**Kick-off: self-running plush mouse for cats**

Our customer imports pet goods and sells them under the own labels of supermarket chains. The chains re-tender every year, so this has to be a cheap product and stay one. We expect 200,000 a year. The owner wants a soft mouse with ears and a feathered tail that keeps an indoor cat busy alone.

What it must do:

- Run at 0.6 m/s or more on tile, wood and laminate. Riding up onto a rug with a 5 mm edge is wanted too.
- Back away from obstacles and leave on a new heading, so that the cat can't predict it.
- Wake at a touch, squeak, light up, and go back to sleep. A button switches it.
- Play for 25 minutes on a charge, at about 1 W and 3.7 V nominal.
- Recharge within 2.5 hours from 5 V through USB-C. Leads with a grip of up to 12.35 x 6.5 mm must fit.
- Stay safe when it is wedged under a sofa or held down.

Limits:

- Body with nose and ears: at most 100 mm long, 75 mm wide and 55 mm high. The tail may flex in the pack.
- At most 70 g, so that a kitten can bat it about.
- It takes a cat's paw, 100 N from above, anywhere on the back.
- The plush gets licked and dirty. The owner must be able to wash it without tools, and a tug at the tail mustn't disable the toy.
- Loose hair is everywhere it runs.

We have moulding, sewing and assembly lines of our own. Our usual suppliers cover die cutting, wire and sheet parts, turned parts, castings, foam, electronics assembly, small motors, batteries, printing and packaging.

## Design

Washing decides the first split. Electronics that survive a washing machine would need seals at the wheels, the button and the port, which a cheap toy can't pay for. So I make a rigid, dry core that does all the running, and a sewn cover that comes off it.

**Turning with one motor**

The toy has to change heading, but nobody has to choose the heading. Two motors, one per rear wheel, would steer well. They would also add another 5 g motor, a second gear train and a second driver. I use one motor on a solid rear axle and let a passive front swivel do the turning.

The swivel wheel trails its pivot by 2.5 mm. Going forward it runs straight. In reverse it swings round until a lug on its fork meets a step in the well, 140 degrees from where it trails. The wheel then stands 40 degrees off the line of travel and pulls the nose round.

The front wheel must drag the solid axle sideways, so it needs weight and grip. I estimate that it needs about a third of the rear wheels' load. With the centre of mass near x = 6, it has about 0.45 of it in reverse. To get that I put the cell forward, above the board and the front of the gearbox, and give the front wheel a soft tyre.

**Speed and torque**

The rear tyres are 18 mm across. At 55 g, with two thirds of the weight on them and a friction of 0.8, they slip at 0.54 N x 0.67 x 0.8 x 9 mm = 2.6 mN m. At the 70 g limit that would be 3.3.

A small 10 x 12 x 15 mm brushed can gives 0.25 mN m at about 12,000 rpm. Direct drive has a tenth of the torque needed. One 16:1 stage from nine teeth of module 0.3 would need a 43 mm wheel, taller than the mouse. Two stages of 9 to 36 teeth fit. At 80% efficiency they give 0.25 x 16 x 0.8 = 3.2 mN m at 750 rpm, which is 0.7 m/s.

The motor lies across the body ahead of the axle, so all three shafts are parallel and drop in from above. Pinion and compound gear are nylon, the output gear acetal. The compound gear runs on a 1 mm pin, which leaves 0.55 mm of wall under its small teeth. I spread the second stage to 6.9 mm centres, so that the compound gear's large wheel clears the axle by 0.3 mm.

**The paw on one wheel**

The worst case for the axle is 100 N on one rear wheel. The tyre's middle is 16 mm from the centreline and the wall that holds the bush is at 12.2 mm. The 2 mm axle therefore sees 100 x 3.8 / 0.785 = about 480 MPa. That calls for hard-drawn C45 wire; soft wire would bend.

The near bush pushes up with about 116 N on a 1.2 mm wall, or 116 / (4 x 1.2) = 24 MPa, which ABS bears for a short time. The push goes into the gear cover, so its two screws carry it. The worse one sits 8 mm inboard of its bearing and takes about 116 x 20.8 / 12.8 = 190 N. The gears leave no room further out. Whether 4.8 mm of thread in ABS holds this isn't shown: the pull-out has to be worked out before release, then tested, and a thicker or longer screw fitted if it falls short.

The bushes are bought, flanged and sintered. The hubs are recessed over the flanges, and arches on base and gear cover close the wheel wells, both to keep hair off the axle.

**Core**

Base, shell and gear cover are moulded ABS, with walls mostly between 1.2 and 2.1 mm and 1 degree of draft. The base carries everything, and its screw bosses and wells lie along the mould's opening. The shell is translucent, so that lamps on the board can glow through it.

The board lies flat between swivel and gearbox, 12.2 mm above the floor. Button and USB socket face down through the belly. The port's window is 14 x 8.4 mm and takes the grip of the lead. A TPU flap closes it; its eyelet lies round a board post, so the board traps it without a fastener. The button cap is trapped too, by its flange.

For 25 minutes at 1 W I need 0.42 Wh. With four fifths of the capacity usable, that is 0.42 / 0.8 / 3.7 = 142 mAh. I take a 150 mAh pouch with its own protection board and tape it to a shelf on the gear cover, with 4 mm of air between the shelf's level and the gearbox roof.

A spring vibration switch wakes the toy. Motor current tells it about walls: about 0.08 A rolling, 0.19 A with the tyres slipping. A resettable fuse that holds 0.2 A and trips at 0.4 A cuts off a stalled motor at 0.55 A, whatever the controller does.

Three short leads go from board to cell, motor and speaker. They end in keyed plugs, stay on the chassis and cross no joint.

**A cover that comes off**

Hook tape would hold the cover, but it collects cat hair. I use an elastic hem instead. It turns under the belly's square edge and grips a ridge 2.2 mm high, which also keeps cloth off the wheels. Cut a fifth shorter than the ridge, it stays tight, yet it stretches over the widest level by hand.

The cover is four plush panels, with seams along the spine and across through the ears. Ears, eyes, nose and tail are die-cut cloth or felt, sewn on.

A sewn tail alone would sag, so a soft TPU core fills it. The core's tongue snaps into a pocket in the shell's rump, which takes the weight and the tug. A bought feather tuft is bound and glued round a peg at its tip.

**Assembly and service**

1. Wheel, pin and fork go into the base from below, and a flanged screw holds them from above.
2. Axle, compound gear and motor are laid in together from above.
3. Button cap and flap follow, then the board and its two screws, then the gear cover and its two.
4. Cell and speaker go in, then the plugs.
5. The shell closes with four screws from below.
6. The cover is pulled on, nose first, and the tail's tongue pushed home.

To change a cell, pull off the cover, undo four screws, unplug the cell and peel it off its pad.

**Check against the brief**

- Size: met. About 90 mm long with the nose, 66 mm wide and 47 mm high over the ears.
- Mass: met on paper. I estimate 55 g; adding up the pieces comes nearer 60. To be weighed.
- Speed: met on paper, 0.7 m/s. At 3.4 V the motor loses about 1,300 rpm, which leaves 0.63 m/s at the rated torque. Rolling takes only 0.08 A, so there it keeps 16,000 x (1 - 0.08 / 0.55) - 1,300 = 12,400 rpm, or 0.73 m/s.
- Rug with a 5 mm edge: missed. Curb and gearbox are 1.8 mm above the floor. Before release, larger wheels front and rear, with gearing to suit, must lift both by more than 5 - 1.8 = 3.2 mm, and button, board and curb must move out of the way of the larger wells; the size limits leave at least 8 mm each way. The climb is then to be tested. None of these changes is in the model yet: it still has the smaller wheels, with the gearing, button, board and curb that go with them.
- Backing away and new heading: to be tested. The turn depends on front-wheel grip, and dust will reduce that.
- Waking, sleep, button, sound and light: to be tested, above all how much glow the plush lets through.
- Play time: about 25 minutes by the sum above; to be tested.
- Charging: 150 mAh at 100 mA is 1.5 hours, which leaves an hour of the 2.5 for the taper; to be timed.
- USB-C grip: met, with at least 1.6 mm to spare across each way.
- Paw of 100 N: to be tested, at the shell's crown, the swivel, the axle and the gear cover's screws.
- Wedged or held: to be tested. The fuse cuts off a stalled motor, but slipping tyres draw only 0.19 A, which it holds, so there the controller stops the motor: when three forward runs in a row each meet more than 0.13 A within a second of getting under way, the toy goes to sleep. This rule isn't in the model yet, where the mouse only backs off; it must be added before release.
- Washing: the cover comes off without tools; how hem, tail and feathers stand repeated washing is to be tested. The core has no seals and must stay dry; whether licking wets it through the sound holes is to be tested too.
- Tail tug: to be tested, at the tongue and at the tuft's binding.
- Hair: reduced, not excluded; to be tested.
- Cost: not costed. Fourteen moulded shapes need tools, which the yearly volume has to carry. Piece and tool costs must be worked out before release, against a target price still to be asked of the customer.

design.py (build123d, millimetres) builds the pieces and their assembly, and ends with product, the parts list, where each made piece names the folder of its shop programs. Its other words: bodies: what moves as one, the first standing still; joins: how the copies of a body hold; joints: a tree, each at 0 in the pose drawn; holds_by: the pair that keeps a setting, or hand, or load; lifted: off the floor for this move; stops: copies that meet at the end of a range; couples: gears, screws, belts and cables; followers: pushed along until they touch; rolls: how it runs on the floor; cables: drawn only; order: each copy with the way it comes from, and how far; show: about six seconds of the product at work; along: threaded on before the wire is fixed; flexes: a piece that bends as the hinge; carries: the load of its use; yearly: how many are made in a year; spec: the ratings, loads, sizes and flows of such a product; drives: what moves each axis. Part 1 of 2:

FILE: design.py
"""Plush running mouse for cats: a three-wheeled core under a sewn cover. The nose points to -x."""

import functools
import math

from build123d import *


# ---- Outer form
NOSE_X, RUMP_X, WIDTH, HEIGHT = -43, 44, 60, 42
BELT_Z = 10  # the widest level
CROWN_X = 20  # the back is highest here
HIP = 0.51  # the widest place, as a share of the length
SNOUT = 0.4  # how much the front draws in from an ellipse
HAUNCH = 2.7  # how full the rear is: 2 is an ellipse
FACE_FULL, RUMP_FULL, FLANK_FULL = (2.6, 2.7), (1.4, 2.5), (1.7, 2)  # how full each profile is at the belt and at the crown
TUCK = 2  # how far the cover draws in under the belt

# ---- Cover
PLUSH = 2
HEM_LOW, HEM_TOP, HEM_FOLD = 2, 4.5, 0.9
HEM_CUT, HEM_GRIP = 0.8, 0.3  # the elastic's free length as a share of the curb's, and how far the curb squeezes its edge
SEAM_W, SEAM_DEPTH, ALLOWANCE = 0.8, 0.35, 5  # the furrow that a seam draws in the pile, and the cloth turned in behind it
SEAM_X = -14  # the cross seam through the ears
EYE_D, EYE_T, EYE_SINK, EYE_AT = 7.5, 1, 0.5, (136, 28)  # places on the cover: degrees round from the tail, and up from the belt
NOSE_D, NOSE_H, NOSE_T, NOSE_SINK, NOSE_AT = 11.5, 4.8, 1, 1.4, (180, 8.5)
NOSE_R = (NOSE_D ** 2 / 4 + NOSE_H ** 2) / (2 * NOSE_H)
NOSE_PAD_D, NOSE_PAD_T, NOSE_PAD_SINK = 5, 2, 0.3
EAR_T, EAR_SEAM = 2, (0.6, 0.15)  # two plies of flannelette, and the seam between them round the rim
EAR_WIDTH, EAR_LENGTH = 30, 18.5  # the flat blank, whose rim is a parabola
EAR_BACK, EAR_SPLAY, EAR_R, EAR_FOLD, EAR_FLAP = 4, 9, 2.8, 158, 2.7  # both sides are folded to the middle
EAR_SLOPE = 0.25  # the root follows the head
EAR_AT, EAR_SPREAD, EAR_RAKE, EAR_TWIST = (-10, 17.6, 31.5), 45, -2, 6
TAIL_AT, TAIL_RISE, TAIL_R, TAIL_T = (41.7, 0, 19), 16, 145, 1
TAIL_ROWS = [(0, 6.6, 4), (22, 6.6, 4), (40, 6, 3.8), (54, 4.8, 3.7), (66, 3.8, 3.6)]  # along, high, thick
STITCH, STITCH_PITCH, STITCH_DROP = (1.4, 0.5, 0.3), 2.6, 0.45  # the row along the tail; it lies so far from the middle toward the lower edge
TONGUE_X, TONGUE_W, TONGUE_Z, TONGUE_BARB = (37.5, 39.5), 6, (9.6, 21), 0.6  # the tail core's foot
POCKET_Z = 11.3, 15.8  # its pocket in the rump
PEG_D, PEG_L, PEG_RISE = 2, 8, 75  # the tail core's tip inside the tuft
BINDING_D, BINDING_L = 3.8, 5.5  # round the dark quills and the peg's end
VANE_T, BARB = 0.4, 4
TUFT_BULB = [(1.2, -1.5), (3.4, 3), (4.4, 8), (4, 14), (2, 20), (0, 22)]  # the down round the quills: radius, height
YELLOW_FEATHERS = [  # turn about the upright, lean out of that plane, width, points of the shaft (out, up)
    (150, 0, 7, [(0, 2), (3, 13), (8, 28)]), (120, 14, 6, [(0, 2), (4, 11), (10, 19)]), (140, -18, 9, [(0, 2), (1, 18), (1, 37)]),
    (-40, -22, 9, [(0, 2), (1, 16), (2, 32)]), (-50, 10, 9, [(0, 2), (3, 19), (7, 38)]), (-36, 26, 9, [(0, 2), (3, 16), (8, 30)]),
    (50, 12, 8, [(0, 2), (6, 14), (13, 28)]), (-130, 10, 8, [(0, 2), (5, 15), (12, 29)]), (-42, 0, 7, [(0, 2), (8, 4), (15, 11)]),
    (-70, -8, 7, [(0, 2), (7, 8), (11, 20)]), (-58, 0, 6, [(0, 3), (8, 19), (19, 39)]), (-28, 0, 3, [(0, 3), (7, 11), (17, 22), (36, 25)])]
DARK_FEATHERS = [
    (8, 0, 6, [(0, 6), (7, 14), (16, 29), (32, 36)]), (-4, 0, 5, [(0, 6), (8, 13), (24, 25), (42, 26), (64, 16)]),
    (-16, 0, 7, [(0, 6), (8, 12), (21, 23), (35, 21), (44, 4), (54, -21)]),
    (-16, 0, 2, [(25, 23), (22, 18), (20, 13)]), (-16, 0, 1, [(29, 24), (29, 17), (28, 11)]),
    (-16, 0, 2, [(36, 19), (36, 11), (35, 3)]), (-16, 0, 1, [(34, 22), (42, 18), (50, 8)])]

# ---- Base and shell
DRAFT = 1
WALL, RIB = 1.5, 1.2
FLOOR_Z = HEM_LOW + PLUSH  # the belly above the ground; the hem lies under its square edge
SKID_Z = 1.8  # the curb and the gearbox, which meet a bump before the hem does
DECK_Z = FLOOR_Z + RIB
SPLIT_Z = 9  # shell and gear cover part from the base at the height of the axle
LIP, LIP_PLAY, BILGE = 1, 0.15, 2.1  # the base's side is thick enough for its own lip and the shell's
SCREW_D, SCREW_L, SCREW_HEAD_D, SCREW_HEAD_H = 1.7, 6, 3.2, 1.4
PILOT_D, PILOT_DEPTH, CLEAR_D, BOSS_D, DRIVER_D = 1.35, 5.6, 2, 3.8, 4
TOWERS, TOWER_Z = [(x, side * y) for x, y in ((-18.5, 13.3), (34.2, 8.7)) for side in (-1, 1)], 17
CURB_NOSE, CURB_SIDE = (-41.4, 0, 10.2), [(-20, 17, 6), (3, 24.1, 10), (30.6, 20.3, 2)]  # the corners and radii of the ridge that the hem grips

# ---- Drive
MODULE, SMALL_TEETH, LARGE_TEETH, SHIFT, BACKLASH = 0.3, 9, 36, 0.5, 0.06
ADDENDUM, DEDENDUM, TIP_LIMIT = 1.1, 1.35, 1.4  # long teeth: the contact ratio is 1.4, and 1.2 with all bearing play taken up
CENTRES = MODULE * (SMALL_TEETH + LARGE_TEETH) / 2
OUTPUT_CENTRES, OUTPUT_SHIFT = 6.9, 0.04  # the second stage is spread, so that the compound gear clears the axle
AXLE_X = 21
PIN_X = AXLE_X - OUTPUT_CENTRES
MOTOR_X = PIN_X - CENTRES
AXLE_D, AXLE_L, AXLE_EDGE, AXLE_END_D, AXLE_COLLAR = 2, 35, 0.2, 1.8, (3, 0.6)
BUSH_D, BUSH_L, BUSH_FLANGE, BUSH_PLAY, BUSH_GRIP = 4, 2.5, (6, 1), 0.03, 0.02
GEAR_PIN_D, GEAR_PIN_L, GEAR_PIN_Y = 1, 8, 3.7
PLAY, GEAR_PLAY, END_PLAY, RUN_PLAY = 0.1, 0.08, 0.15, 0.2  # in a seat; round the gear pin; beside gears and hubs; in the swivel's bearings
GRIP, PINION_GRIP = 0.03, 0.015  # press fits, before the knurl's teeth
TRACK, TYRE_D, TYRE_W, TREADS, TREAD_D = 32, 18, 5, 24, 0.7
HUB_D, HUB_RIDGE, HUB_BOSS_D, HUB_RECESS, STRETCH = 14, 0.5, 4.4, 0.5, 0.4
NOTCHES, NOTCH_W = 4, 2
MOTOR_D, MOTOR_FLATS, MOTOR_L, MOTOR_Y = 12, 10, 15, 3.5  # N20 can; its front face lies at MOTOR_Y
MOTOR_BOSS_D, MOTOR_BOSS_H, SHAFT_D, SHAFT_L, TAB_OFF, TAB_L = 4, 1, 1, 4.5, 4, 1.8
GEAR_W, DISH = 2, 0.5
PINION_Y, PINION_W = 5, 3
COMPOUND_Y, COMPOUND_L, COMPOUND_BOSS = 4.9, 5.7, (2.8, 0.4)
OUTPUT_Y, OUTPUT_L = 8.2, 2.6
ROOM_Y = 11.6  # the gearbox inside, each way from the middle
BOX_Y = ROOM_Y + RIB
CRADLE_X = (MOTOR_X - MOTOR_FLATS / 2 - 2 * PLAY, MOTOR_X + MOTOR_FLATS / 2 + 2 * PLAY)
BOX_X = (CRADLE_X[0] - RIB, AXLE_X + 8.6)
BOX_TOP = SPLIT_Z + MOTOR_D / 2 + RIB
ARCH_R, ARCH_Y = TYRE_D / 2 + 0.7, (TRACK + TYRE_W) / 2 + 0.6
COVER_SCREWS, SPIGOT = [(16.4, -8.6), (25.6, 4.2)], 0.8  # one near each bearing: the cover carries the axle's load

# ---- Swivel
SWIVEL_X, TRAIL, SWING = -25, 2.5, 140  # in reverse the wheel swings round to a stop, 40 degrees from straight
WELL_D, WELL_TOP, STEP_R = 17, 12.3, 6.6
STEM_D, STEM_BOSS_TOP, STEM_LIFT, THRUST_D = 4, 20.3, 0.3, 5.9  # the weight comes down inside the thrust collar, so the fork stands upright
STEM_TOP = STEM_BOSS_TOP + STEM_LIFT
STEM_SCREW_L, STEM_SCREW_FLANGE = 5, (6, 0.5)
ROLLER_D, ROLLER_W, ROLLER_HUB_W, WHEEL_PIN_D, WHEEL_PIN_L, WHEEL_PIN_EDGE = 10, 2.6, 3, 1.5, 6, 0.15
ROLLER_RIM_D, ROLLER_RIDGE, ROLLER_STRETCH = 7, (7.8, 0.8), 0.2
BRIDGE_Z, LUG_R, LUG_W, FORK_GAP = (10.5, 11.9), 7.8, 4, 3.4

# ---- Electrics
BOARD_Z, BOARD_T = 12.2, 1.6
BOARD_TOP = BOARD_Z + BOARD_T
BOARD_OUTLINE, BOARD_R = [(0.5, -23.5), (0.5, 13.8), (9.3, 13.8), (9.3, 23.5), (-8.5, 23.5), (-14.5, 20.3), (-14.5, -20.3), (-8.5, -23.5)], 1
BOARD_SCREWS, BOARD_HOLE_D = [(-7, -12.5), (-7, 20)], 2.2
SOCKET_HOLE_D, LEG_HOLE_D, USB_PEGS = 0.5, 0.7, 7.5
PORT_AT, PORT_WINDOW, PORT_DEPTH = (-8.3, 6), (8.4, 14), 3  # the window takes the grip of a USB-C plug
USB_MOUTH, USB_TONGUE, USB_SHEET, USB_LEGS = (2.56, 8.34), (0.7, 6.69), 0.3, (4.3, 4.8)  # USB Type-C receptacle
STRAP_W, STRAP_L, STRAP_T, BUNG_GRIP = 5, 4, 0.9, 0.15
EYELET_D, EYELET_T, EYELET_SEAT, EYELET_GRIP = 7.4, 1.6, 4.3, 0.08
NAIL_W, NAIL_L, NAIL_DEPTH, NAIL_LIP = 8, 2.6, 2, (1.3, 0.8)  # the notch for a fingernail, and the flap's lip that it hooks under
BUTTON_AT, BUTTON_D, BUTTON_PLAY, CAP_Z, COLLAR_TOP = (3.5, 18.4), 8, 0.3, 4.2, 6.6
BUTTON_FLANGE, BUTTON_GAP = (9.8, 1), 0.3  # free travel, which takes up the scatter of posts, cap and switch
BACKING = (7.9, 9.1), (16, 30)  # the shell's rib behind the button
SWITCH_W, SWITCH_H, SWITCH_BODY_H, SWITCH_KEY_D, SWITCH_SPAN, SWITCH_ROWS, CLICK = 6, 4.3, 3.5, 3.5, 9, 4.5, 0.25
SHAKE_AT, SHAKE_D, SHAKE_L, SHAKE_LEADS = (-3, 3.6), 4.5, 11, 2
PITCH, SOCKET_W, SOCKET_H, PLUG_TOP = 1.25, 3.2, 4.2, 5.7  # 1.25 mm wire-to-board plugs
CELL_SOCKET, MOTOR_SOCKET, SPEAKER_SOCKET = (-11.2, -4.5), (-2.4, -19.5), (-11.2, 13.2)
CELL_T, CELL_W, CELL_L, CELL_END, CELL_X = 4, 20, 22, 4.5, 2.7
SHELF_Z, SHELF_W, STOP_H, BEARERS = 20.2, 22.6, 3, 11  # the cell lies forward, to load the swivel, with air between it and the motor
CELL_PAD, CELL_PAD_R = (20, 18, 1), 2
SPEAKER_D, SPEAKER_H, SPEAKER_RIM, SPEAKER_RIM_T = 15, 3.3, 1.2, 1.6
SPEAKER_X, SPEAKER_Z = -20.5, WELL_TOP + WALL + SPEAKER_D / 2  # it stands on the swivel's well and faces forward
GRILLE_X, GRILLE_D, GRILLE_PITCH = -22, 2.8, 4.3
WIRE_D = 0.7


# ---------------------------------------------------------------- the outer form


def skin_point(turn, rise):
    """A point of the cover's outside: degrees round from the tail, and up from the belt."""
    if rise < 0:
        z = BELT_Z + math.radians(rise) * (HEIGHT - BELT_Z)
        tuck = TUCK * ((BELT_Z - z) / (BELT_Z - HEM_LOW)) ** 3
        front, back, half = NOSE_X + tuck, RUMP_X - tuck, WIDTH / 2 - tuck
    else:
        share = math.sin(math.radians(rise))
        face, rump, flank = ((1 - share ** low) ** (1 / high) for low, high in (FACE_FULL, RUMP_FULL, FLANK_FULL))
        z = BELT_Z + share * (HEIGHT - BELT_Z)
        front, back, half = CROWN_X + (NOSE_X - CROWN_X) * face, CROWN_X + (RUMP_X - CROWN_X) * rump, WIDTH / 2 * flank
    hip, c, s = front + HIP * (back - front), math.cos(math.radians(turn)), math.sin(math.radians(turn))
    if c < 0:
        return Vector(hip + (hip - front) * c, half * s * (1 - SNOUT * c * c), z)
    out = (c ** HAUNCH + abs(s) ** HAUNCH) ** (-1 / HAUNCH)
    return Vector(hip + (back - hip) * c * out, half * s * out, z)


@functools.cache
def on_skin(turn, rise):
    """That point, and the way out there."""
    around = skin_point(turn + 0.5, rise) - skin_point(turn - 0.5, rise)
    up = skin_point(turn, rise + 0.5) - skin_point(turn, rise - 0.5)
    return skin_point(turn, rise), around.cross(up).normalized()


def level(depth, z):
    """The outline at height z of the surface that lies depth under the cover's outside."""
    points = []
    for turn in range(45, 405, 10):
        line = (point - out * depth for point, out in (on_skin(turn, rise) for rise in range(-24, 90)))
        below = next(line)
        while (above := next(line)).Z < z:
            below = above
        points.append(below + (above - below) * ((z - below.Z) / (above.Z - below.Z)))
    return Wire([Edge.make_spline(points, periodic=True, parameters=list(range(len(points) + 1)))])


@functools.cache
def skin(depth):
    """The solid body, less depth all round."""
    dome = HEIGHT - depth - BELT_Z
    heights = [BELT_Z * k / 5 for k in range(5)] + [BELT_Z + dome * math.sin(math.radians(a)) for a in (0, 4, *range(9, 82, 6), 85, 87)]
    return Solid.make_loft([level(depth, z) for z in heights])


def space(x=(-99, 99), y=(-99, 99), z=(-99, 99)):
    return Solid.make_box(x[1] - x[0], y[1] - y[0], z[1] - z[0], Plane((x[0], y[0], z[0])))


def about(middle, width):
    return middle - width / 2, middle + width / 2


# ---------------------------------------------------------------- features of the mouldings


def block(x, y, wide, narrow, r=0.5, at=SPLIT_Z, mode=Mode.ADD):
    """A block or pocket with draft, from height wide to height narrow; x and y hold at height at."""
    way = math.copysign(1, narrow - wide)
    more = (at - wide) * way * math.tan(math.radians(DRAFT))
    with BuildSketch(Plane((sum(x) / 2, sum(y) / 2, wide), x_dir=(1, 0, 0), z_dir=(0, 0, way))) as plan:
        RectangleRounded(abs(x[1] - x[0]) + 2 * more, abs(y[1] - y[0]) + 2 * more, r + more)
    return extrude(plan.sketch, abs(narrow - wide), taper=DRAFT, mode=mode)


def post(place, d, wide, narrow, mode=Mode.ADD):
    """A boss or hole with draft; d holds at its narrow end."""
    with BuildSketch(Plane((*place, wide), z_dir=(0, 0, math.copysign(1, narrow - wide)))) as plan:
        Circle(d / 2 + abs(narrow - wide) * math.tan(math.radians(DRAFT)))
    return extrude(plan.sketch, abs(narrow - wide), taper=DRAFT, mode=mode)


def disc(place, d, z0, z1, mode=Mode.ADD):
    with BuildSketch(Plane((*place, z0))) as plan:
        Circle(d / 2)
    return extrude(plan.sketch, z1 - z0, mode=mode)


def across(x, d, y, z=SPLIT_Z, mode=Mode.ADD):
    """A cylinder that lies across the mouse."""
    with BuildSketch(Plane((x, min(y), z), x_dir=(1, 0, 0), z_dir=(0, 1, 0))) as side:
        Circle(d / 2)
    return extrude(side.sketch, abs(y[1] - y[0]), mode=mode)


def turned(points, mode=Mode.ADD):
    """A profile of (radius, height) revolved about z."""
    with BuildSketch(Plane.XZ) as profile:
        with BuildLine():
            Polyline(*points, close=True)
        make_face()
    return revolve(profile.sketch, Axis.Z, mode=mode)


def pilot(place, mouth, way):
    """The pilot hole of a thread-forming screw, with its lead-in."""
    disc(place, PILOT_D, mouth, mouth + way * PILOT_DEPTH, Mode.SUBTRACT)
    with BuildSketch(Plane((*place, mouth), z_dir=(0, 0, way))) as lead_in:
        Circle(PILOT_D / 2 + 0.3)
    extrude(lead_in.sketch, 0.4, taper=45, mode=Mode.SUBTRACT)


# ---------------------------------------------------------------- cover


@functools.cache
def seams():
    """The furrows along the spine, from ear to ear and above the hem."""
    with BuildPart() as furrows:
        add([space(y=about(0, SEAM_W), z=(HEM_TOP, 99)), space(x=about(SEAM_X, SEAM_W), z=(EAR_AT[2], 99)), space(z=about(HEM_TOP, SEAM_W))])
        add(skin(SEAM_DEPTH), mode=Mode.SUBTRACT)
    return furrows.part


def cloth(**limits):
    """A panel as it lies on the core. It is die-cut flat, ALLOWANCE larger all round, and sewn inside out."""
    # the allowances lie within the thickness of the pile and aren't drawn
    with BuildPart() as panel:
        add(skin(0))
        add(space(**limits), mode=Mode.INTERSECT)
        add(skin(PLUSH), mode=Mode.SUBTRACT)
        add(seams(), mode=Mode.SUBTRACT)
    return panel.part


def other_side(part):
    with BuildPart() as twin:
        mirror(part, about=Plane.XZ)
    return twin.part


@functools.cache
def make_left_head_panel():
    return cloth(x=(-99, SEAM_X), y=(-99, 0), z=(HEM_TOP, 99))


def make_right_head_panel():
    return other_side(make_left_head_panel())


@functools.cache
def make_left_back_panel():
    return cloth(x=(SEAM_X, 99), y=(-99, 0), z=(HEM_TOP, 99))


def make_right_back_panel():
    return other_side(make_left_back_panel())


def curb_outline(inset):
    corners = [CURB_NOSE, *[(x, -y, r) for x, y, r in CURB_SIDE], *CURB_SIDE[::-1]]
    with BuildSketch() as outline:
        Polygon(*[corner[:2] for corner in corners], align=None)
        for x, y, r in corners:
            fillet(outline.vertices().sort_by_distance((x, y, 0))[0], r)
        if inset:
            offset(amount=-inset)
    return outline.sketch


def make_hem():
    """Doubled elastic, cut a fifth short. It turns under the belly's square edge and grips the curb; only stretched by nearly half does it pass the belt."""
    with BuildPart() as hem:
        add(skin(0))
        add(space(z=(HEM_LOW, HEM_TOP)), mode=Mode.INTERSECT)
        add(skin(PLUSH) & space(z=(FLOOR_Z, 99)), mode=Mode.SUBTRACT)
        extrude(curb_outline(HEM_GRIP), HEM_TOP, mode=Mode.SUBTRACT)
        fillet([edge for face in hem.faces().filter_by(Plane.XY) if face.center().Z < HEM_TOP - PLAY for edge in face.inner_wires()[0].edges()], HEM_FOLD)
    return hem.part


EAR_BEND = math.radians(EAR_FOLD) * (EAR_R + EAR_T / 2)  # the cloth that one fold takes


def ear_fold(s, out=0.0):
    """Where the cloth lies s beyond the start of a fold, out from its middle: across, and toward the open side."""
    r = EAR_R + EAR_T / 2
    a, flat = min(s, EAR_BEND) / r, max(s - EAR_BEND, 0)
    return (r + out) * math.sin(a) + flat * math.cos(a), r + EAR_T / 2 - (r + out) * math.cos(a) + flat * math.sin(a)


def ear_flat(s, along):
    """The point of the blank that lies s beyond the start of a fold and along it."""
    c, n = math.cos(math.radians(EAR_SPLAY)), math.sin(math.radians(EAR_SPLAY))
    return Vector(EAR_BACK / 2 + s * c + along * n, along * c - s * n)


def ear_edges(s):
    """How far along the fold the root and the rim lie."""
    p, d, bow = ear_flat(s, 0), ear_flat(s, 1) - ear_flat(s, 0), EAR_LENGTH / (EAR_WIDTH / 2) ** 2
    a, b, c = bow * d.X ** 2, 2 * bow * p.X * d.X + d.Y, bow * p.X ** 2 + p.Y - EAR_LENGTH
    return -EAR_SLOPE * (ear_fold(s)[1] - EAR_T / 2), (math.sqrt(b * b - 4 * a * c) - b) / (2 * a)


def make_ear():
    seam, sunk = EAR_SEAM[0] / 2, EAR_SEAM[1]

    def section(s):
        (low, high), face = ear_edges(s), EAR_T / 2
        corners = [(-face, low), (-face, high), (-seam, high), (-seam, high - sunk), (seam, high - sunk), (seam, high), (face, high), (face, low)]
        return Wire.make_polygon([ear_flat(ear_fold(s, out)[0], along) + Vector(0, 0, ear_fold(s, out)[1]) for out, along in corners])

    with BuildPart() as ear:
        for z0, z1, less in ((0, EAR_T / 2 - seam, 0), (*about(EAR_T / 2, 2 * seam), sunk), (EAR_T / 2 + seam, EAR_T, 0)):  # the back
            root, rim = ear_flat(0, ear_edges(0)[0]), ear_flat(0, ear_edges(0)[1] - less)
            with BuildSketch(Plane.XY.offset(z0)):
                with BuildLine():
                    Polyline((-rim.X, rim.Y), (-root.X, root.Y), root, rim)
                    ThreePointArc(rim, (0, EAR_LENGTH - less), (-rim.X, rim.Y))
                make_face()
            extrude(amount=z1 - z0)
        fold = Solid.make_loft([section(EAR_BEND * k / 10) for k in range(11)])
        flap = Solid.make_loft([section(EAR_BEND + EAR_FLAP * k / 4) for k in range(5)])
        add([fold, flap, fold.mirror(Plane.YZ), flap.mirror(Plane.YZ)])
    return ear.part


def make_eye():
    with BuildPart() as eye:
        disc((0, 0), EYE_D, 0, EYE_T)
    return eye.part


def nose_ball(depth):
    return Solid.make_sphere(NOSE_R - depth, Plane((0, 0, NOSE_H - NOSE_R)))


def make_nose():
    with BuildPart() as nose:
        add(nose_ball(0))
        add(nose_ball(NOSE_T), mode=Mode.SUBTRACT)
        split(bisect_by=Plane.XY)
    return nose.part


def make_nose_pad():
    with BuildPart() as pad:
        disc((0, 0), NOSE_PAD_D, 0, NOSE_PAD_T)
    return pad.part


TAIL_L = TAIL_ROWS[-1][0]
TAIL_LIFT = TAIL_R - math.sqrt(TAIL_R ** 2 - TAIL_L ** 2)
TAIL_PLACE = Pos(TAIL_AT) * Rot(0, -TAIL_RISE, 0)
TUFT_PLACE = Pos((TAIL_PLACE * Pos(TAIL_L, 0, TAIL_LIFT)).position)


def tail_form(depth, start=-1.0):
    """The tail, less depth all round, from start to just past its tip. It bends up from the x axis."""
    rows = [(start, *TAIL_ROWS[0][1:]), *TAIL_ROWS[1:-1], (TAIL_L + 1, *TAIL_ROWS[-1][1:])]
    sections = []
    for x, high, thick in rows:
        level_part = math.sqrt(TAIL_R ** 2 - x ** 2)
        plane = Plane((x, 0, TAIL_R - level_part), x_dir=(0, 0, 1), z_dir=(1, 0, 0))
        sections.append(Wire.make_ellipse((high / 2 - depth) * TAIL_R / level_part, thick / 2 - depth, plane))
    return Solid.make_loft(sections)


def stitch(x):
    """The dent of one stitch in the tail's left side."""
    (x0, *before), (x1, *after) = next(pair for pair in zip(TAIL_ROWS, TAIL_ROWS[1:]) if x <= pair[1][0])
    high, thick = (a + (b - a) * (x - x0) / (x1 - x0) for a, b in zip(before, after))
    slope, (length, width, depth) = math.asin(x / TAIL_R), STITCH
    at = (x, depth - thick / 2 * math.sqrt(1 - STITCH_DROP ** 2), TAIL_R * (1 - math.cos(slope)) - STITCH_DROP * high / 2 / math.cos(slope))
    with BuildSketch(Plane(at, x_dir=(math.cos(slope), 0, math.sin(slope)), z_dir=(0, -1, 0))) as dent:
        SlotOverall(length, width)
    return Solid.extrude(dent.sketch.face(), (0, -TAIL_T, 0))


@functools.cache
def make_left_tail_side():
    with BuildPart() as side:
        add(tail_form(0))
        add(space(x=(0, TAIL_L), y=(-99, 0)), mode=Mode.INTERSECT)
        add(tail_form(TAIL_T), mode=Mode.SUBTRACT)
        add([stitch(k * STITCH_PITCH) for k in range(1, int(TAIL_L / STITCH_PITCH))], mode=Mode.SUBTRACT)
    return side.part


def make_right_tail_side():
    return other_side(make_left_tail_side())


PEG_WAY = Vector(1, 0, 0).rotate(Axis.Y, -PEG_RISE)


def tail_peg(start):
    """The tail core's round-ended tip, measured from the end of the cloth."""
    with BuildPart() as peg:
        with BuildSketch(Plane(PEG_WAY * start, z_dir=PEG_WAY)):
            Circle(PEG_D / 2)
        extrude(amount=PEG_L - start)
        fillet(peg.edges().filter_by(GeomType.CIRCLE), PEG_D / 2 - 0.1)
    return peg.part


def make_tail_core():
    """Soft and springy, and stitched through. Its tongue snaps into the rump, which takes the tail's weight and a tug; its peg carries the tuft."""
    (front, back), (low, top), catch = TONGUE_X, TONGUE_Z, POCKET_Z[0] - PLAY
    with BuildPart() as core:
        with BuildSketch(Plane.XZ) as tongue:
            with BuildLine():
                Polyline((front + 0.3, low), (back - 0.3, low), (back, catch), (back, top), (front, top), (front, catch), (front - TONGUE_BARB, catch),
                         (front - TONGUE_BARB, catch - 0.3), close=True)
            make_face()
            fillet(tongue.vertices().group_by(Axis.Y)[-1], 0.7)
        extrude(amount=TONGUE_W / 2, both=True)
        add(TAIL_PLACE * (tail_form(TAIL_T + 0.05, (front + back) / 2 - TAIL_AT[0]) & space(x=(-99, TAIL_L))))
        add(TUFT_PLACE * tail_peg(-PEG_D / 2))
    return core.part


def feather(turn, lean, width, shaft):
    """One vane with parted barbs, in a plane through the tail's tip."""
    line = Edge.make_spline([Vector(*point) for point in shaft])
    barbs = max(round(line.length / BARB), 4)
    sides = []
    for side in (1, -1):
        edge = [line @ 0 + (line % 0).rotate(Axis.Z, 90 * side) * VANE_T]
        for k in range(1, barbs):
            t = (k + 0.2 * side) / barbs
            way, half = line % t, width / 2 * math.sin(math.pi * t ** 1.5) ** 0.6
            out = way.rotate(Axis.Z, 90 * side)
            edge += [line @ t + out * (half + VANE_T) + way * half * 0.5, line @ t + out * (half * 0.7 + VANE_T / 2) + way * half * 0.1]
        sides.append([(p.X, p.Y) for p in edge])
    with BuildSketch(Plane(Rot(0, 0, turn) * Rot(90 + lean, 0, 0))) as vane:
        with BuildLine():
            Polyline(*sides[0], shaft[-1], *sides[1][::-1], close=True)
        make_face()
    extrude(vane.sketch, VANE_T / 2, both=True)


@functools.cache
def make_dark_feathers():
    with BuildPart() as dark:
        with BuildSketch(Plane(PEG_WAY * (PEG_L + 1), z_dir=PEG_WAY)):
            Circle(BINDING_D / 2)
        extrude(amount=-BINDING_L)
        for each in DARK_FEATHERS:
            feather(*each)
        add(tail_peg(-PEG_L), mode=Mode.SUBTRACT)
    return dark.part


def make_yellow_feathers():
    """The quills are bound and glued round the tail core's peg."""
    with BuildPart() as yellow:
        with BuildSketch(Plane.XZ):
            with BuildLine():
                Spline(*TUFT_BULB)
                Polyline(TUFT_BULB[-1], (0, TUFT_BULB[0][1]), TUFT_BULB[0])
            make_face()
        revolve(axis=Axis.Z)
        for each in YELLOW_FEATHERS:
            feather(*each)
        add(TUFT_PLACE.inverse() * TAIL_PLACE * space(x=(0, TAIL_L), y=about(0, 5), z=(0, TAIL_LIFT + TAIL_ROWS[-1][1] * 0.6)), mode=Mode.SUBTRACT)
        add(make_dark_feathers(), mode=Mode.SUBTRACT)
        add(tail_peg(-PEG_L), mode=Mode.SUBTRACT)
    return yellow.part


# ---------------------------------------------------------------- base, shell and gear cover

INSIDE = PLUSH + WALL  # depth of the room in the shell
IN_WALL = PLUSH + WALL * 2 / 3  # ribs and bosses end in the wall, at this depth
PAD_Y = COMPOUND_Y + COMPOUND_L + END_PLAY  # the faces that hold the compound gear endwise
PARTITION_Y = (MOTOR_Y + 2 * PLAY, COMPOUND_Y - END_PLAY)
STRAP_Y = -PORT_WINDOW[1] / 2 - STRAP_L  # the flap swings about this line
TERMINAL_ROOM = about(MOTOR_X, MOTOR_BOSS_D + 2 * PLAY), (-BOX_Y - 4, -ROOM_Y + 1)


def gearbox_rooms(way):
    """The half of the gearbox's inside that lies above (1) or below (-1) the axle, with its seats."""
    floor, rear, cut = SPLIT_Z + way * MOTOR_D / 2, BOX_X[1] - RIB, dict(mode=Mode.SUBTRACT)
    block(CRADLE_X, (-ROOM_Y, PARTITION_Y[0]), SPLIT_Z, floor, 0.3, **cut)  # the motor lies between its flats
    block((CRADLE_X[0], rear), (PARTITION_Y[1], ROOM_Y), SPLIT_Z, floor, **cut)  # gears
    block((CRADLE_X[1] + 1, rear), (-ROOM_Y, GEAR_PIN_Y - RIB), SPLIT_Z, floor, **cut)  # axle
    block((PIN_X + 2.5, rear), (GEAR_PIN_Y - 2 * RIB, PINION_Y + RIB), SPLIT_Z, floor, **cut)
    block(about(PIN_X, 3.6), (PAD_Y, ROOM_Y + 0.6), floor, SPLIT_Z, 0.3)  # pad for the gear pin
    block(*TERMINAL_ROOM, SPLIT_Z, floor - way * RIB, 0.3, **cut)
    across(MOTOR_X, MOTOR_BOSS_D, (MOTOR_Y - 1, PINION_Y + 1), **cut)  # motor and pin sit without play
    across(PIN_X, GEAR_PIN_D, (GEAR_PIN_Y - PLAY, GEAR_PIN_Y + GEAR_PIN_L + PLAY), **cut)


def bush_seats():
    """The cover's screws pinch the bushes in these."""
    for side in (-1, 1):
        across(AXLE_X, BUSH_D - BUSH_GRIP, (side * (BUSH_Y - BUSH_L - END_PLAY), side * BUSH_Y), mode=Mode.SUBTRACT)


def arch(side, way, grown):
    """Half the room of a rear wheel, above (1) or below (-1) the axle, and grown larger all round."""
    y, r = (side * (BOX_Y - grown), side * (ARCH_Y + grown)), ARCH_R + grown
    with BuildPart() as half:
        block(about(AXLE_X, 2 * r), y, SPLIT_Z, SPLIT_Z + way * (r + 1), 0.5 + grown)
        across(AXLE_X, 2 * r - 0.1, (-WIDTH, WIDTH), mode=Mode.INTERSECT)
    return half.part


def port_outline(grown, strap=True):
    with BuildSketch() as outline:
        RectangleRounded(PORT_WINDOW[0] + 2 * grown, PORT_WINDOW[1] + 2 * grown, 1.5 + grown)
        if strap:
            RectangleRounded(STRAP_W + 0.4 + 2 * grown, 0.2 + RIB - STRAP_Y + grown, 0.5 + grown, align=(Align.CENTER, Align.MAX))
    return outline.sketch


def nail_notch(grown):
    with BuildSketch() as outline:
        with Locations((0, PORT_WINDOW[1] / 2)):
            RectangleRounded(NAIL_W + 2 * grown, 2 * (NAIL_L + grown), NAIL_L - 0.2 + grown)
    return outline.sketch


@functools.cache
def belly_openings():
    """All that opens to the underside: swivel well, screw wells, button hole and port."""
    with BuildPart() as openings:
        post((SWIVEL_X, 0), WELL_D, SKID_Z, WELL_TOP)
        with BuildSketch(Plane((SWIVEL_X, 0, ROLLER_D))):  # the step in the rim that stops the swivel
            spread = math.radians(180 - SWING)
            tip = -LUG_W / 2 / math.sin(spread)
            Polygon((tip, 0), *[(tip - WELL_D * math.cos(spread), side * WELL_D * math.sin(spread)) for side in (1, -1)], align=None)
            Circle(STEP_R, mode=Mode.SUBTRACT)
        extrude(amount=WELL_TOP - ROLLER_D, mode=Mode.SUBTRACT)
        post((SWIVEL_X, 0), STEM_D + RUN_PLAY, WELL_TOP, STEM_TOP)
        with BuildSketch(Plane((SWIVEL_X, 0, WELL_TOP))):
            Circle(STEM_D / 2 + 0.55)
        extrude(amount=0.4, taper=45)
        for place in TOWERS:
            post(place, DRIVER_D, FLOOR_Z, TOWER_Z - RIB)
            disc(place, CLEAR_D, TOWER_Z - RIB, TOWER_Z)
        post(BUTTON_AT, BUTTON_D + BUTTON_PLAY, FLOOR_Z, COLLAR_TOP)
        extrude(Pos(*PORT_AT, FLOOR_Z) * port_outline(0), PORT_DEPTH)
        extrude(Pos(*PORT_AT, FLOOR_Z) * nail_notch(0), NAIL_DEPTH)
    return openings.part


def curb():
    """The ridge on the belly that seats the hem, and keeps it off wheels and button."""
    with BuildPart() as wall:
        extrude(Pos(0, 0, SKID_Z) * curb_outline(0), FLOOR_Z - SKID_Z)
        extrude(Pos(0, 0, SKID_Z) * curb_outline(RIB), FLOOR_Z - SKID_Z, taper=DRAFT, mode=Mode.SUBTRACT)
    return wall.part


@functools.cache
def make_base():
    with BuildPart() as fittings:
        block(BOX_X, (-BOX_Y, BOX_Y), FLOOR_Z + 0.6, SPLIT_Z, RIB)
        for side in (-1, 1):  # wheel wells
            block(about(AXLE_X, 2 * (ARCH_R + RIB)), (side * ROOM_Y, side * (ARCH_Y + RIB)), FLOOR_Z + 0.6, SPLIT_Z, 0.5 + RIB)
        add(skin(IN_WALL), mode=Mode.INTERSECT)
    with BuildPart() as base:
        add(skin(PLUSH))
        add(space(z=(FLOOR_Z, BELT_Z)), mode=Mode.INTERSECT)
        add(skin(PLUSH + BILGE) & space(z=(DECK_Z, 99)), mode=Mode.SUBTRACT)
        with BuildSketch(Plane.XY.offset(SPLIT_Z)):  # the step that leaves a lip for the shell
            Rectangle(200, 200)
            add(Pos(0, 0, -BELT_Z) * Face(level(PLUSH + LIP + LIP_PLAY, BELT_Z)), mode=Mode.SUBTRACT)
        extrude(amount=2, mode=Mode.SUBTRACT)
        add(fittings.part)
        block((BOX_X[0], BOX_X[1] + 0.6), (-BOX_Y + 0.2, BOX_Y - 0.2), FLOOR_Z, SKID_Z, RIB, at=FLOOR_Z)  # the bulge under motor and gears
        chamfer(base.edges().group_by(Axis.Z)[0], 0.6)
        block(*[(low - RIB, high + RIB) for low, high in TERMINAL_ROOM], FLOOR_Z, SKID_Z + RIB, RIB, at=FLOOR_Z)
        add(curb())
        gearbox_rooms(-1)
        bush_seats()
        add([arch(side, -1, 0) for side in (-1, 1)], mode=Mode.SUBTRACT)
        post((SWIVEL_X, 0), WELL_D + 2 * RIB, DECK_Z, WELL_TOP + WALL)
        post((SWIVEL_X, 0), STEM_D + 2 * RIB + RUN_PLAY, WELL_TOP + WALL, STEM_BOSS_TOP)
        groove, reach, top = (SPEAKER_X - PLAY / 2, SPEAKER_X + SPEAKER_RIM_T + PLAY / 2), (SPEAKER_D + PLAY) / 2, SPEAKER_Z + 2
        for side in (-1, 1):  # the speaker slides down between two grooved posts
            block((groove[0] - 1, groove[1] + 1), (side * (reach - 0.9), side * (reach + 1)), DECK_Z, top, 0.3, at=top)
        block(groove, (-reach, reach), top, SPEAKER_Z - 5, 0.1, at=SPEAKER_Z - 2, mode=Mode.SUBTRACT)
        for place in TOWERS:
            post(place, DRIVER_D + 2.2, DECK_Z - 0.6, TOWER_Z)
        for places, foot, top in ((COVER_SCREWS, SKID_Z + RIB, SPLIT_Z + SPIGOT), (BOARD_SCREWS, DECK_Z, BOARD_Z)):
            for place in places:
                post(place, BOSS_D, foot, top)
                pilot(place, top, -1)
        disc(BOARD_SCREWS[0], EYELET_SEAT, DECK_Z, DECK_Z + EYELET_T)
        disc(BUTTON_AT, BUTTON_D + BUTTON_PLAY + 2, DECK_Z, COLLAR_TOP)
        for outline in (port_outline(RIB, strap=False), nail_notch(1)):
            extrude(Pos(*PORT_AT, DECK_Z) * outline, PORT_DEPTH - RIB)
        add(belly_openings(), mode=Mode.SUBTRACT)
    return base.part


@functools.cache
def tail_pocket():
    """The pocket for the tail's tongue, and the niche over it that the tail leaves by."""
    x, y = (TONGUE_X[0] - PLAY, TONGUE_X[1] + PLAY), about(0, TONGUE_W + 2 * PLAY)
    with BuildPart() as pocket:
        block(x, y, POCKET_Z[1], POCKET_Z[0], 0.1, at=POCKET_Z[0])
        block((x[0], RUMP_X), y, HEIGHT, POCKET_Z[1], 0.1, at=POCKET_Z[0])
    return pocket.part


@functools.cache
def make_shell():
    with BuildPart() as fittings:
        for place in TOWERS:
            post(place, BOSS_D, HEIGHT, TOWER_Z)
        block(*BACKING, HEIGHT, BOARD_TOP + 2 * PLAY, 0.3, at=BOARD_TOP)
        block((TONGUE_X[0] - PLAY - RIB, RUMP_X), about(0, TONGUE_W + 2 * (PLAY + RIB)), HEIGHT, POCKET_Z[0], at=POCKET_Z[0])
        add(skin(IN_WALL), mode=Mode.INTERSECT)
    with BuildPart() as shell:
        add(skin(PLUSH))
        add(space(z=(SPLIT_Z, 99)), mode=Mode.INTERSECT)
        add(skin(INSIDE), mode=Mode.SUBTRACT)
        extrude(Pos(0, 0, LIP_PLAY) * Face(level(PLUSH + LIP, BELT_Z)), 2, dir=(0, 0, -1), mode=Mode.SUBTRACT)  # takes the base's lip
        add(fittings.part)
        for place in TOWERS:
            pilot(place, TOWER_Z, 1)
        add(tail_pocket(), mode=Mode.SUBTRACT)
        with BuildSketch(Plane((GRILLE_X, 0, SPEAKER_Z))):  # sound holes
            Circle(GRILLE_D / 2)
            with PolarLocations(GRILLE_PITCH, 6, 30):
                Circle(GRILLE_D / 2)
        extrude(amount=HEIGHT - SPEAKER_Z, mode=Mode.SUBTRACT)
    return shell.part


@functools.cache
def cover_openings():
    """The wells of the gear cover's screws."""
    with BuildPart() as openings:
        for place in COVER_SCREWS:
            post(place, DRIVER_D, BOX_TOP, SPLIT_Z + SPIGOT + RIB)
            disc(place, CLEAR_D, SPLIT_Z + SPIGOT, SPLIT_Z + SPIGOT + RIB)
    return openings.part


CELL_ROOM = about(CELL_X, CELL_W + 1)


def shelf():
    """The cell's shelf, solid down to the parting."""
    with BuildPart() as solid:
        block((CELL_ROOM[0] - RIB, BOX_X[0] + RIB), about(0, SHELF_W), SPLIT_Z, SHELF_Z, 0.3, at=SHELF_Z)
    return solid.part


@functools.cache
def make_gear_cover():
    front, back = CELL_ROOM
    with BuildPart() as cover:
        add(shelf())
        block((-WIDTH, BOX_X[0]), about(0, WIDTH), SPLIT_Z, SHELF_Z - RIB, mode=Mode.SUBTRACT)  # room for the board's parts
        block(BOX_X, (-BOX_Y, BOX_Y), SPLIT_Z, BOX_TOP, RIB)
        add([arch(side, 1, RIB) for side in (-1, 1)])
        gearbox_rooms(1)
        add([arch(side, 1, 0) for side in (-1, 1)], mode=Mode.SUBTRACT)
        for x, y in COVER_SCREWS:
            block(about(x, DRIVER_D + 2.2), about(y, DRIVER_D + 2.2), BOX_TOP - RIB, SPLIT_Z, 0.6)
            disc((x, y), BOSS_D + PLAY, SPLIT_Z, SPLIT_Z + SPIGOT, Mode.SUBTRACT)  # the base's bosses locate the cover
        add(cover_openings(), mode=Mode.SUBTRACT)
        bush_seats()
        top, beside = SHELF_Z + STOP_H, CELL_L / 2 + 0.5
        block((front - RIB + 0.1, front), about(0, BEARERS), SHELF_Z, top, 0.3, at=top)  # stops round the cell
        block((BOX_X[0] + 2, MOTOR_X + 1), (beside, beside + 0.9), BOX_TOP, top, 0.3, at=top)
        for y in about(0, BEARERS):
            block((BOX_X[0] + 0.5, back + 0.5), about(y, 0.9), BOX_TOP, SHELF_Z, 0.2, at=SHELF_Z)
            block((back, back + 1), about(y, 2.4), BOX_TOP, top, 0.3, at=top)
    return cover.part


# ---------------------------------------------------------------- drive


def teeth(count, shift, thinner, z0, z1, phase=0.0):
    """Involute teeth of 20 degrees. The large wheels give up the backlash."""
    pitch, pressure = MODULE * count / 2, math.radians(20)
    base, root, tip = pitch * math.cos(pressure), pitch + MODULE * (shift - DEDENDUM), pitch + MODULE * min(shift + ADDENDUM, TIP_LIMIT)
    involute = lambda a: math.tan(a) - a
    thick = MODULE * (math.pi / 2 + 2 * shift * math.tan(pressure)) - thinner
    half = lambda r: thick / 2 / pitch + involute(pressure) - involute(math.acos(min(base / r, 1)))
    start = max(base, root)
    at = lambda r, side, k=0: Vector(r, 0).rotate(Axis.Z, 360 * (k + phase) / count + side * math.degrees(half(r)))
    with BuildLine() as tooth:
        for side in (-1, 1):
            ThreePointArc(at(start, side), at(start + 0.55 * (tip - start), side), at(tip, side))
            if root < base:
                Line(at(root, side), at(base, side))
        Line(at(tip, -1), at(tip, 1))
        Line(at(root, 1), at(root, -1, 1))
    outline = Wire([edge.rotate(Axis.Z, 360 * k / count) for k in range(count) for edge in tooth.edges()])
    extrude(Pos(0, 0, z0) * Face(outline), z1 - z0, dir=(0, 0, 1))


def bore(d, end, lead_in, start=0):
    """A hole along z with a lead-in at each end."""
    r = d / 2
    turned([(0, start), (r + lead_in, start), (r, start + lead_in), (r, end - lead_in), (r + lead_in, end), (0, end)], Mode.SUBTRACT)


def dish(inner, z0, z1):
    """Thins a large gear's web from both faces."""
    outer = MODULE * LARGE_TEETH / 2 - 1.5
    for face, way in ((z0, 1), (z1, -1)):
        turned([(inner, face), (outer, face), (outer - 0.2, face + way * DISH), (inner + 0.2, face + way * DISH)], Mode.SUBTRACT)


def make_pinion():
    # nylon, like the compound gear: acetal doesn't fill nine teeth of this size
    with BuildPart() as pinion:
        teeth(SMALL_TEETH, SHIFT, 0, 0, PINION_W)
        bore(SHAFT_D - PINION_GRIP, PINION_W, 0.15)
    return pinion.part


def make_compound_gear():
    boss_d, boss_h = COMPOUND_BOSS
    with BuildPart() as gear:
        disc((0, 0), boss_d, 0, boss_h)
        teeth(LARGE_TEETH, -SHIFT, BACKLASH, boss_h, boss_h + GEAR_W, 0.5)
        dish(HUB_BOSS_D / 2, boss_h, boss_h + GEAR_W)
        teeth(SMALL_TEETH, SHIFT, 0, boss_h + GEAR_W, COMPOUND_L)
        bore(GEAR_PIN_D + GEAR_PLAY, COMPOUND_L, 0.1)
    return gear.part


def make_output_gear():
    with BuildPart() as gear:
        teeth(LARGE_TEETH, OUTPUT_SHIFT, BACKLASH, 0, GEAR_W, 0.5)
        dish(HUB_BOSS_D / 2, 0, GEAR_W)
        disc((0, 0), HUB_BOSS_D, GEAR_W, OUTPUT_L)
        disc((0, 0), HUB_BOSS_D + 0.6, 0, DISH, Mode.SUBTRACT)  # bears on the axle's collar
        bore(AXLE_D - GRIP, OUTPUT_L, 0.2, DISH)
    return gear.part


def rod(d, length, edge):
    with BuildPart() as pin:
        disc((0, 0), d, 0, length)
        chamfer(pin.edges().filter_by(GeomType.CIRCLE), edge)
    return pin.part


HUB_Y = (TRACK - TYRE_W) / 2  # the wheel's inner face
AXLE_STEP_Y, COLLAR_Y = HUB_Y + HUB_RECESS, OUTPUT_Y + DISH
BUSH_Y = AXLE_STEP_Y - END_PLAY  # the flange's outer face


def axle_profile():
    """Radius and place along the axle, from its middle."""
    r, end, collar, tip = AXLE_D / 2, AXLE_END_D / 2, AXLE_COLLAR[0] / 2, AXLE_L / 2
    half = [(r, AXLE_STEP_Y - PLAY), (end, AXLE_STEP_Y + PLAY), (end, tip - AXLE_EDGE), (end - AXLE_EDGE, tip), (0, tip)]
    middle = [(r, COLLAR_Y - AXLE_COLLAR[1]), (collar, COLLAR_Y - AXLE_COLLAR[1]), (collar, COLLAR_Y), (r, COLLAR_Y)]
    return [(radius, -y) for radius, y in half[::-1]] + middle + half


def make_axle():
    """Hard-drawn wire. The output gear is pressed over its knurl up to the collar; the knurled ends are thinner, so that gear and bushes pass them untouched."""
    with BuildPart() as axle:
        turned(axle_profile())
    return axle.part


def make_axle_bush():
    """The flange's outer face lies on z = 0."""
    with BuildPart() as bush:
        disc((0, 0), BUSH_D, -BUSH_L, 0)
        disc((0, 0), BUSH_FLANGE[0], -BUSH_FLANGE[1], 0)
        bore(AXLE_D + BUSH_PLAY, 0, 0.1, -BUSH_L)
    return bush.part


def make_gear_pin():
    # ISO 2338; 1 mm, since a thicker pin would leave no wall under nine teeth
    return rod(GEAR_PIN_D, GEAR_PIN_L, 0.1)


HUB_MIDDLE, HUB_FLOOR = TYRE_W / 2, AXLE_L / 2 - HUB_Y


def ridge(mode=Mode.ADD):
    """The hub's web runs out as a ridge that keeps the tyre on; its notches drive the tyre."""
    with BuildSketch(Plane.XY.offset(HUB_MIDDLE)) as plan:
        Circle(HUB_D / 2 + HUB_RIDGE)
        with PolarLocations(HUB_D / 2, NOTCHES, 180 / NOTCHES):
            Rectangle(2 * NOTCH_W, NOTCH_W, mode=Mode.SUBTRACT)
        Circle(HUB_D / 2 - STRETCH)
    extrude(plan.sketch, RIB / 2, both=True, mode=mode)


def make_hub():
    """Recessed over the bush, which so stands close to the tyre's middle. The axle's end stops on the floor of the bore."""
    r = (AXLE_END_D - GRIP) / 2
    with BuildPart() as hub:
        disc((0, 0), HUB_D, 0, TYRE_W)
        disc((0, 0), HUB_D - 2 * RIB, 0, TYRE_W, Mode.SUBTRACT)
        ridge()
        disc((0, 0), HUB_BOSS_D, HUB_RECESS, TYRE_W)
        chamfer([e for e in hub.edges().filter_by(GeomType.CIRCLE) if abs(e.radius - HUB_D / 2) < 0.01 and abs(e.center().Z - HUB_MIDDLE) > RIB], 0.3)
        turned([(0, HUB_RECESS), (r + 0.3, HUB_RECESS), (r, HUB_RECESS + 0.3), (r, HUB_FLOOR), (0, HUB_FLOOR)], Mode.SUBTRACT)
    return hub.part


def make_tyre():
    """The bore has its free size, before it is stretched over the hub."""
    with BuildPart() as tyre:
        disc((0, 0), TYRE_D, 0, TYRE_W)
        fillet(tyre.edges().filter_by(GeomType.CIRCLE), 0.8)
        disc((0, 0), HUB_D - STRETCH, 0, TYRE_W, Mode.SUBTRACT)
        ridge(Mode.SUBTRACT)
        with BuildSketch():
            with PolarLocations(TYRE_D / 2, TREADS, 180 / TREADS):
                Circle(TREAD_D / 2)
        extrude(amount=TYRE_W, mode=Mode.SUBTRACT)
    return tyre.part


def make_motor():
    def can(less, z0, z1):
        with BuildSketch(Plane.XY.offset(z0)) as end:
            Circle(MOTOR_D / 2 - less)
            Rectangle(MOTOR_FLATS - 2 * less, MOTOR_D, mode=Mode.INTERSECT)
        extrude(end.sketch, z1 - z0)

    with BuildPart() as motor:
        can(0, 2 - MOTOR_L, 0)
        fillet(motor.faces().sort_by(Axis.Z)[-1].edges(), 0.4)
        can(0.2, -MOTOR_L, 2 - MOTOR_L)  # plastic end cap
        disc((0, 0), MOTOR_BOSS_D, -MOTOR_L - MOTOR_BOSS_H, MOTOR_BOSS_H)
        disc((0, 0), SHAFT_D + 0.04, -MOTOR_L, MOTOR_BOSS_H, Mode.SUBTRACT)
        with Locations(*[(0, side * TAB_OFF, -MOTOR_L - TAB_L / 2) for side in (-1, 1)]):
            Box(1.4, 0.3, TAB_L)
    return motor.part


def make_motor_shaft():
    # its knurl is drawn plain
    return rod(SHAFT_D, MOTOR_L + SHAFT_L, 0.1)


# ---------------------------------------------------------------- swivel


def fork_gap():
    """The room between the fork's cheeks, and the hollow in the stem's foot."""
    with BuildPart() as gap:
        block((-WELL_D, WELL_D), about(0, FORK_GAP), -WELL_D, BRIDGE_Z[0], 0.1, at=ROLLER_D / 2)
        post((0, 0), STEM_D - 2 * RIB, BRIDGE_Z[0], STEM_TOP - PILOT_DEPTH - 0.8)
    return gap.part


def make_fork():
    """The stem stands on the z axis and the wheel trails toward +x."""
    eye, front = 2, -THRUST_D / 2 - 0.3
    with BuildPart() as fork:
        with BuildSketch(Plane.XZ):
            with BuildLine():
                Polyline((TRAIL + eye, ROLLER_D / 2), (TRAIL + eye - 0.3, BRIDGE_Z[1]), (front, BRIDGE_Z[1]), (front, BRIDGE_Z[0]), (TRAIL - eye, ROLLER_D / 2))
                RadiusArc((TRAIL - eye, ROLLER_D / 2), (TRAIL + eye, ROLLER_D / 2), -eye)
            make_face()
        extrude(amount=WHEEL_PIN_L / 2, both=True)
        add(space((0, LUG_R), about(0, LUG_W), BRIDGE_Z))  # meets the step in the well
        disc((0, 0), THRUST_D, BRIDGE_Z[1], WELL_TOP)
        post((0, 0), STEM_D, WELL_TOP, STEM_TOP)  # tapered like its bore; a flanged screw keeps it in
        add(fork_gap(), mode=Mode.SUBTRACT)
        pilot((0, 0), STEM_TOP, -1)
        across(TRAIL, WHEEL_PIN_D - GRIP, about(0, WHEEL_PIN_L), ROLLER_D / 2, Mode.SUBTRACT)
    return fork.part


ROLLER_MIDDLE = ROLLER_HUB_W / 2


def make_front_wheel():
    with BuildPart() as wheel:
        disc((0, 0), ROLLER_RIM_D, *about(ROLLER_MIDDLE, ROLLER_W))
        chamfer(wheel.edges().filter_by(GeomType.CIRCLE), 0.2)
        disc((0, 0), ROLLER_RIDGE[0], *about(ROLLER_MIDDLE, ROLLER_RIDGE[1]))  # keeps the tyre on
        disc((0, 0), WHEEL_PIN_D + 2.1, 0, ROLLER_HUB_W)
        bore(WHEEL_PIN_D + RUN_PLAY, ROLLER_HUB_W, 0.2)
    return wheel.part

def make_front_tyre():
    """Its grip swings the fork and turns the mouse against the solid rear axle."""
    with BuildPart() as tyre:
        disc((0, 0), ROLLER_D, *about(ROLLER_MIDDLE, ROLLER_W))
        fillet(tyre.edges().filter_by(GeomType.CIRCLE), 0.8)
        disc((0, 0), ROLLER_RIM_D - ROLLER_STRETCH, 0, ROLLER_HUB_W, Mode.SUBTRACT)
        disc((0, 0), ROLLER_RIDGE[0], *about(ROLLER_MIDDLE, ROLLER_RIDGE[1]), Mode.SUBTRACT)
    return tyre.part


def make_wheel_pin():
    """Knurled at the end that goes in last."""
    return rod(WHEEL_PIN_D, WHEEL_PIN_L, WHEEL_PIN_EDGE)


# ---------------------------------------------------------------- electrics


def poles(count):
    return [(k - (count - 1) / 2) * PITCH for k in range(count)]


SOCKETS = [(CELL_SOCKET, 3), (MOTOR_SOCKET, 2), (SPEAKER_SOCKET, 2)]
USB_LEG_PLACES = [(x * USB_LEGS[0] / 2, y * USB_LEGS[1] / 2) for x in (-1, 1) for y in (-1, 1)]


def make_board():
    with BuildPart() as board:
        with BuildSketch() as plan:
            Polygon(*BOARD_OUTLINE, align=None)
            fillet(plan.vertices(), BOARD_R)
            with Locations(*BOARD_SCREWS):
                Circle(BOARD_HOLE_D / 2, mode=Mode.SUBTRACT)
            with Locations(*[(x, y + pole) for (x, y), count in SOCKETS for pole in poles(count)]):
                Circle(SOCKET_HOLE_D / 2, mode=Mode.SUBTRACT)
            with Locations(*[(PORT_AT[0] + x, PORT_AT[1] + y) for x, y in USB_LEG_PLACES], *[(PORT_AT[0], y) for y in about(PORT_AT[1], USB_PEGS)],
                           *[(x, SHAKE_AT[1]) for x in about(SHAKE_AT[0], SHAKE_LEADS)]):
                Circle(LEG_HOLE_D / 2, mode=Mode.SUBTRACT)
        extrude(amount=BOARD_T)
    return board.part


def make_usb_socket():
    """USB Type-C receptacle, upright; its mouth points to +z."""
    high = BOARD_Z - DECK_Z
    with BuildPart() as socket:
        with BuildSketch():
            SlotOverall(USB_MOUTH[1] + 2 * USB_SHEET, USB_MOUTH[0] + 2 * USB_SHEET, rotation=90)
        extrude(amount=high)
        add(space(about(0, USB_LEGS[0] + 0.6), about(0, USB_LEGS[1] + 1), (0, 0.6)))
        with BuildSketch(Plane.XY.offset(high)):
            SlotOverall(USB_MOUTH[1], USB_MOUTH[0], rotation=90)
        extrude(amount=-6.2, mode=Mode.SUBTRACT)
        add(space(about(0, USB_TONGUE[0]), about(0, USB_TONGUE[1]), (0.5, high - 1.75)))
        for place in USB_LEG_PLACES:
            disc(place, LEG_HOLE_D - 0.15, -BOARD_T - 0.3, 0)
    return socket.part


EYELET_AT = tuple(screw - port for screw, port in zip(BOARD_SCREWS[0], PORT_AT))
LID_END = PORT_WINDOW[1] / 2 - 0.2


def nail_room():
    """What is free behind the flap's lip."""
    return space(y=(LID_END - NAIL_LIP[0], 99), z=(NAIL_LIP[1], NAIL_DEPTH))


def make_port_flap():
    """Stands on z = 0, the belly, round the port's middle. Its eyelet lies round one of the board's posts, so the board shuts it in."""
    with BuildPart() as flap:
        extrude(port_outline(-0.2), RIB)
        add(space(y=(STRAP_Y, -LID_END), z=(0, RIB - STRAP_T)), mode=Mode.SUBTRACT)  # the strap bends here
        with BuildSketch(Plane.XY.offset(RIB)):
            with Locations((0, STRAP_Y)):
                Rectangle(STRAP_W, STRAP_Y - EYELET_AT[1], align=(Align.CENTER, Align.MAX))
            with Locations(EYELET_AT):
                Circle(EYELET_D / 2)
                Circle((EYELET_SEAT - EYELET_GRIP) / 2, mode=Mode.SUBTRACT)
        extrude(amount=EYELET_T)
        with BuildSketch(Plane.XY.offset(RIB)):  # the bung in the socket's mouth
            SlotOverall(USB_MOUTH[1] + BUNG_GRIP, USB_MOUTH[0] + BUNG_GRIP, rotation=90)
            SlotOverall(USB_MOUTH[1] - 1.5, USB_MOUTH[0] - 1.5, rotation=90, mode=Mode.SUBTRACT)
        extrude(amount=1.4, taper=3)
        add(extrude(port_outline(-0.2), PORT_DEPTH, mode=Mode.PRIVATE) & space(y=(LID_END - sum(NAIL_LIP), 99)))  # shuts off the notch behind the lip
        add(nail_room(), mode=Mode.SUBTRACT)
    return flap.part


def make_button_cap():
    """Its face lies on z = 0, just inside the belly. The charge lamp beside the switch lights it."""
    flange, top = COLLAR_TOP - CAP_Z, BOARD_Z - SWITCH_H - BUTTON_GAP - CAP_Z
    with BuildPart() as cap:
        disc((0, 0), BUTTON_D, 0, flange)
        chamfer(cap.edges().group_by(Axis.Z)[0], 0.3)
        disc((0, 0), BUTTON_FLANGE[0], flange, flange + BUTTON_FLANGE[1])
        post((0, 0), BUTTON_D - 2 * RIB, flange + BUTTON_FLANGE[1], RIB, Mode.SUBTRACT)
        post((0, 0), 2, RIB, top)
    return cap.part


def make_switch_body():
    side = SWITCH_W / 2
    leg = [(side - 0.3, 1), (side - 0.3, 1.3), (side + 0.7, 1.3), (side + 0.7, 0.3), (SWITCH_SPAN / 2, 0.3), (SWITCH_SPAN / 2, 0), (side + 0.4, 0), (side + 0.4, 1)]
    with BuildPart() as body:
        add(space(about(0, SWITCH_W), about(0, SWITCH_W), (0, SWITCH_BODY_H)))
        disc((0, 0), SWITCH_KEY_D + 0.2, SWITCH_BODY_H - 0.8 - CLICK, SWITCH_BODY_H, Mode.SUBTRACT)
        for y in about(0, SWITCH_ROWS):
            with BuildSketch(Plane.XZ.offset(y)):
                with BuildLine():
                    Polyline(*leg, close=True)
                make_face()
                mirror(about=Plane.YZ)
            extrude(amount=0.35, both=True)
    return body.part


def make_switch_key():
    with BuildPart() as key:
        disc((0, 0), SWITCH_KEY_D, SWITCH_BODY_H - 0.8, SWITCH_H)
        chamfer(key.edges().group_by(Axis.Z)[-1], 0.15)
    return key.part


def make_shake_switch():
    """A spring in a brass sleeve; it lies on the board along +y from its leads."""
    r, lead = SHAKE_D / 2, 0.5
    with BuildPart() as switch:
        across(0, SHAKE_D, (1.5, 1.5 + SHAKE_L), r)
        fillet(switch.edges().filter_by(GeomType.CIRCLE), 0.5)
        for x in about(0, SHAKE_LEADS):
            add(space(about(x, lead), (-lead / 2, 2), about(r, lead)))
            disc((x, 0), lead, -BOARD_T - 0.8, r)
    return switch.part


def plug_body(count, z0, z1, mode=Mode.ADD):
    """The plug's section, with the rib that keys it."""
    with BuildSketch(Plane.XY.offset(z0)) as plan:
        Rectangle(SOCKET_W - 1, PITCH * count + 0.75)
        with Locations((SOCKET_W / 2 - 0.5, 0)):
            Rectangle(1, 0.8)
    extrude(plan.sketch, z1 - z0, mode=mode)


def make_socket(count):
    with BuildPart() as socket:
        add(space(about(0, SOCKET_W), about(0, PITCH * count + 1.75), (0, SOCKET_H)))
        plug_body(count, 1, SOCKET_H, Mode.SUBTRACT)
        for y in poles(count):
            disc((0, y), 0.35, -BOARD_T - 0.7, SOCKET_H - 0.8)
    return socket.part


def make_plug(count):
    with BuildPart() as plug:
        plug_body(count, 1, SOCKET_H)
        add(space(about(0, SOCKET_W), about(0, PITCH * count + 1.75), (SOCKET_H, PLUG_TOP)))  # the grip
        for y in poles(count):
            disc((0, y), 0.35, 1, SOCKET_H - 0.6, Mode.SUBTRACT)
    return plug.part


def make_cell():
    """The protection board and thermistor lie under tape at the -x end."""
    with BuildPart() as cell:
        add(space(about(0, CELL_L), about(0, CELL_W), (0, CELL_T)))
        fillet(cell.edges().filter_by(Axis.X), 0.3 * CELL_T)
        add(space((-CELL_L / 2 - CELL_END, -CELL_L / 2), about(0, CELL_W - 2.5), about(CELL_T / 2, CELL_T - 0.6)))
    return cell.part
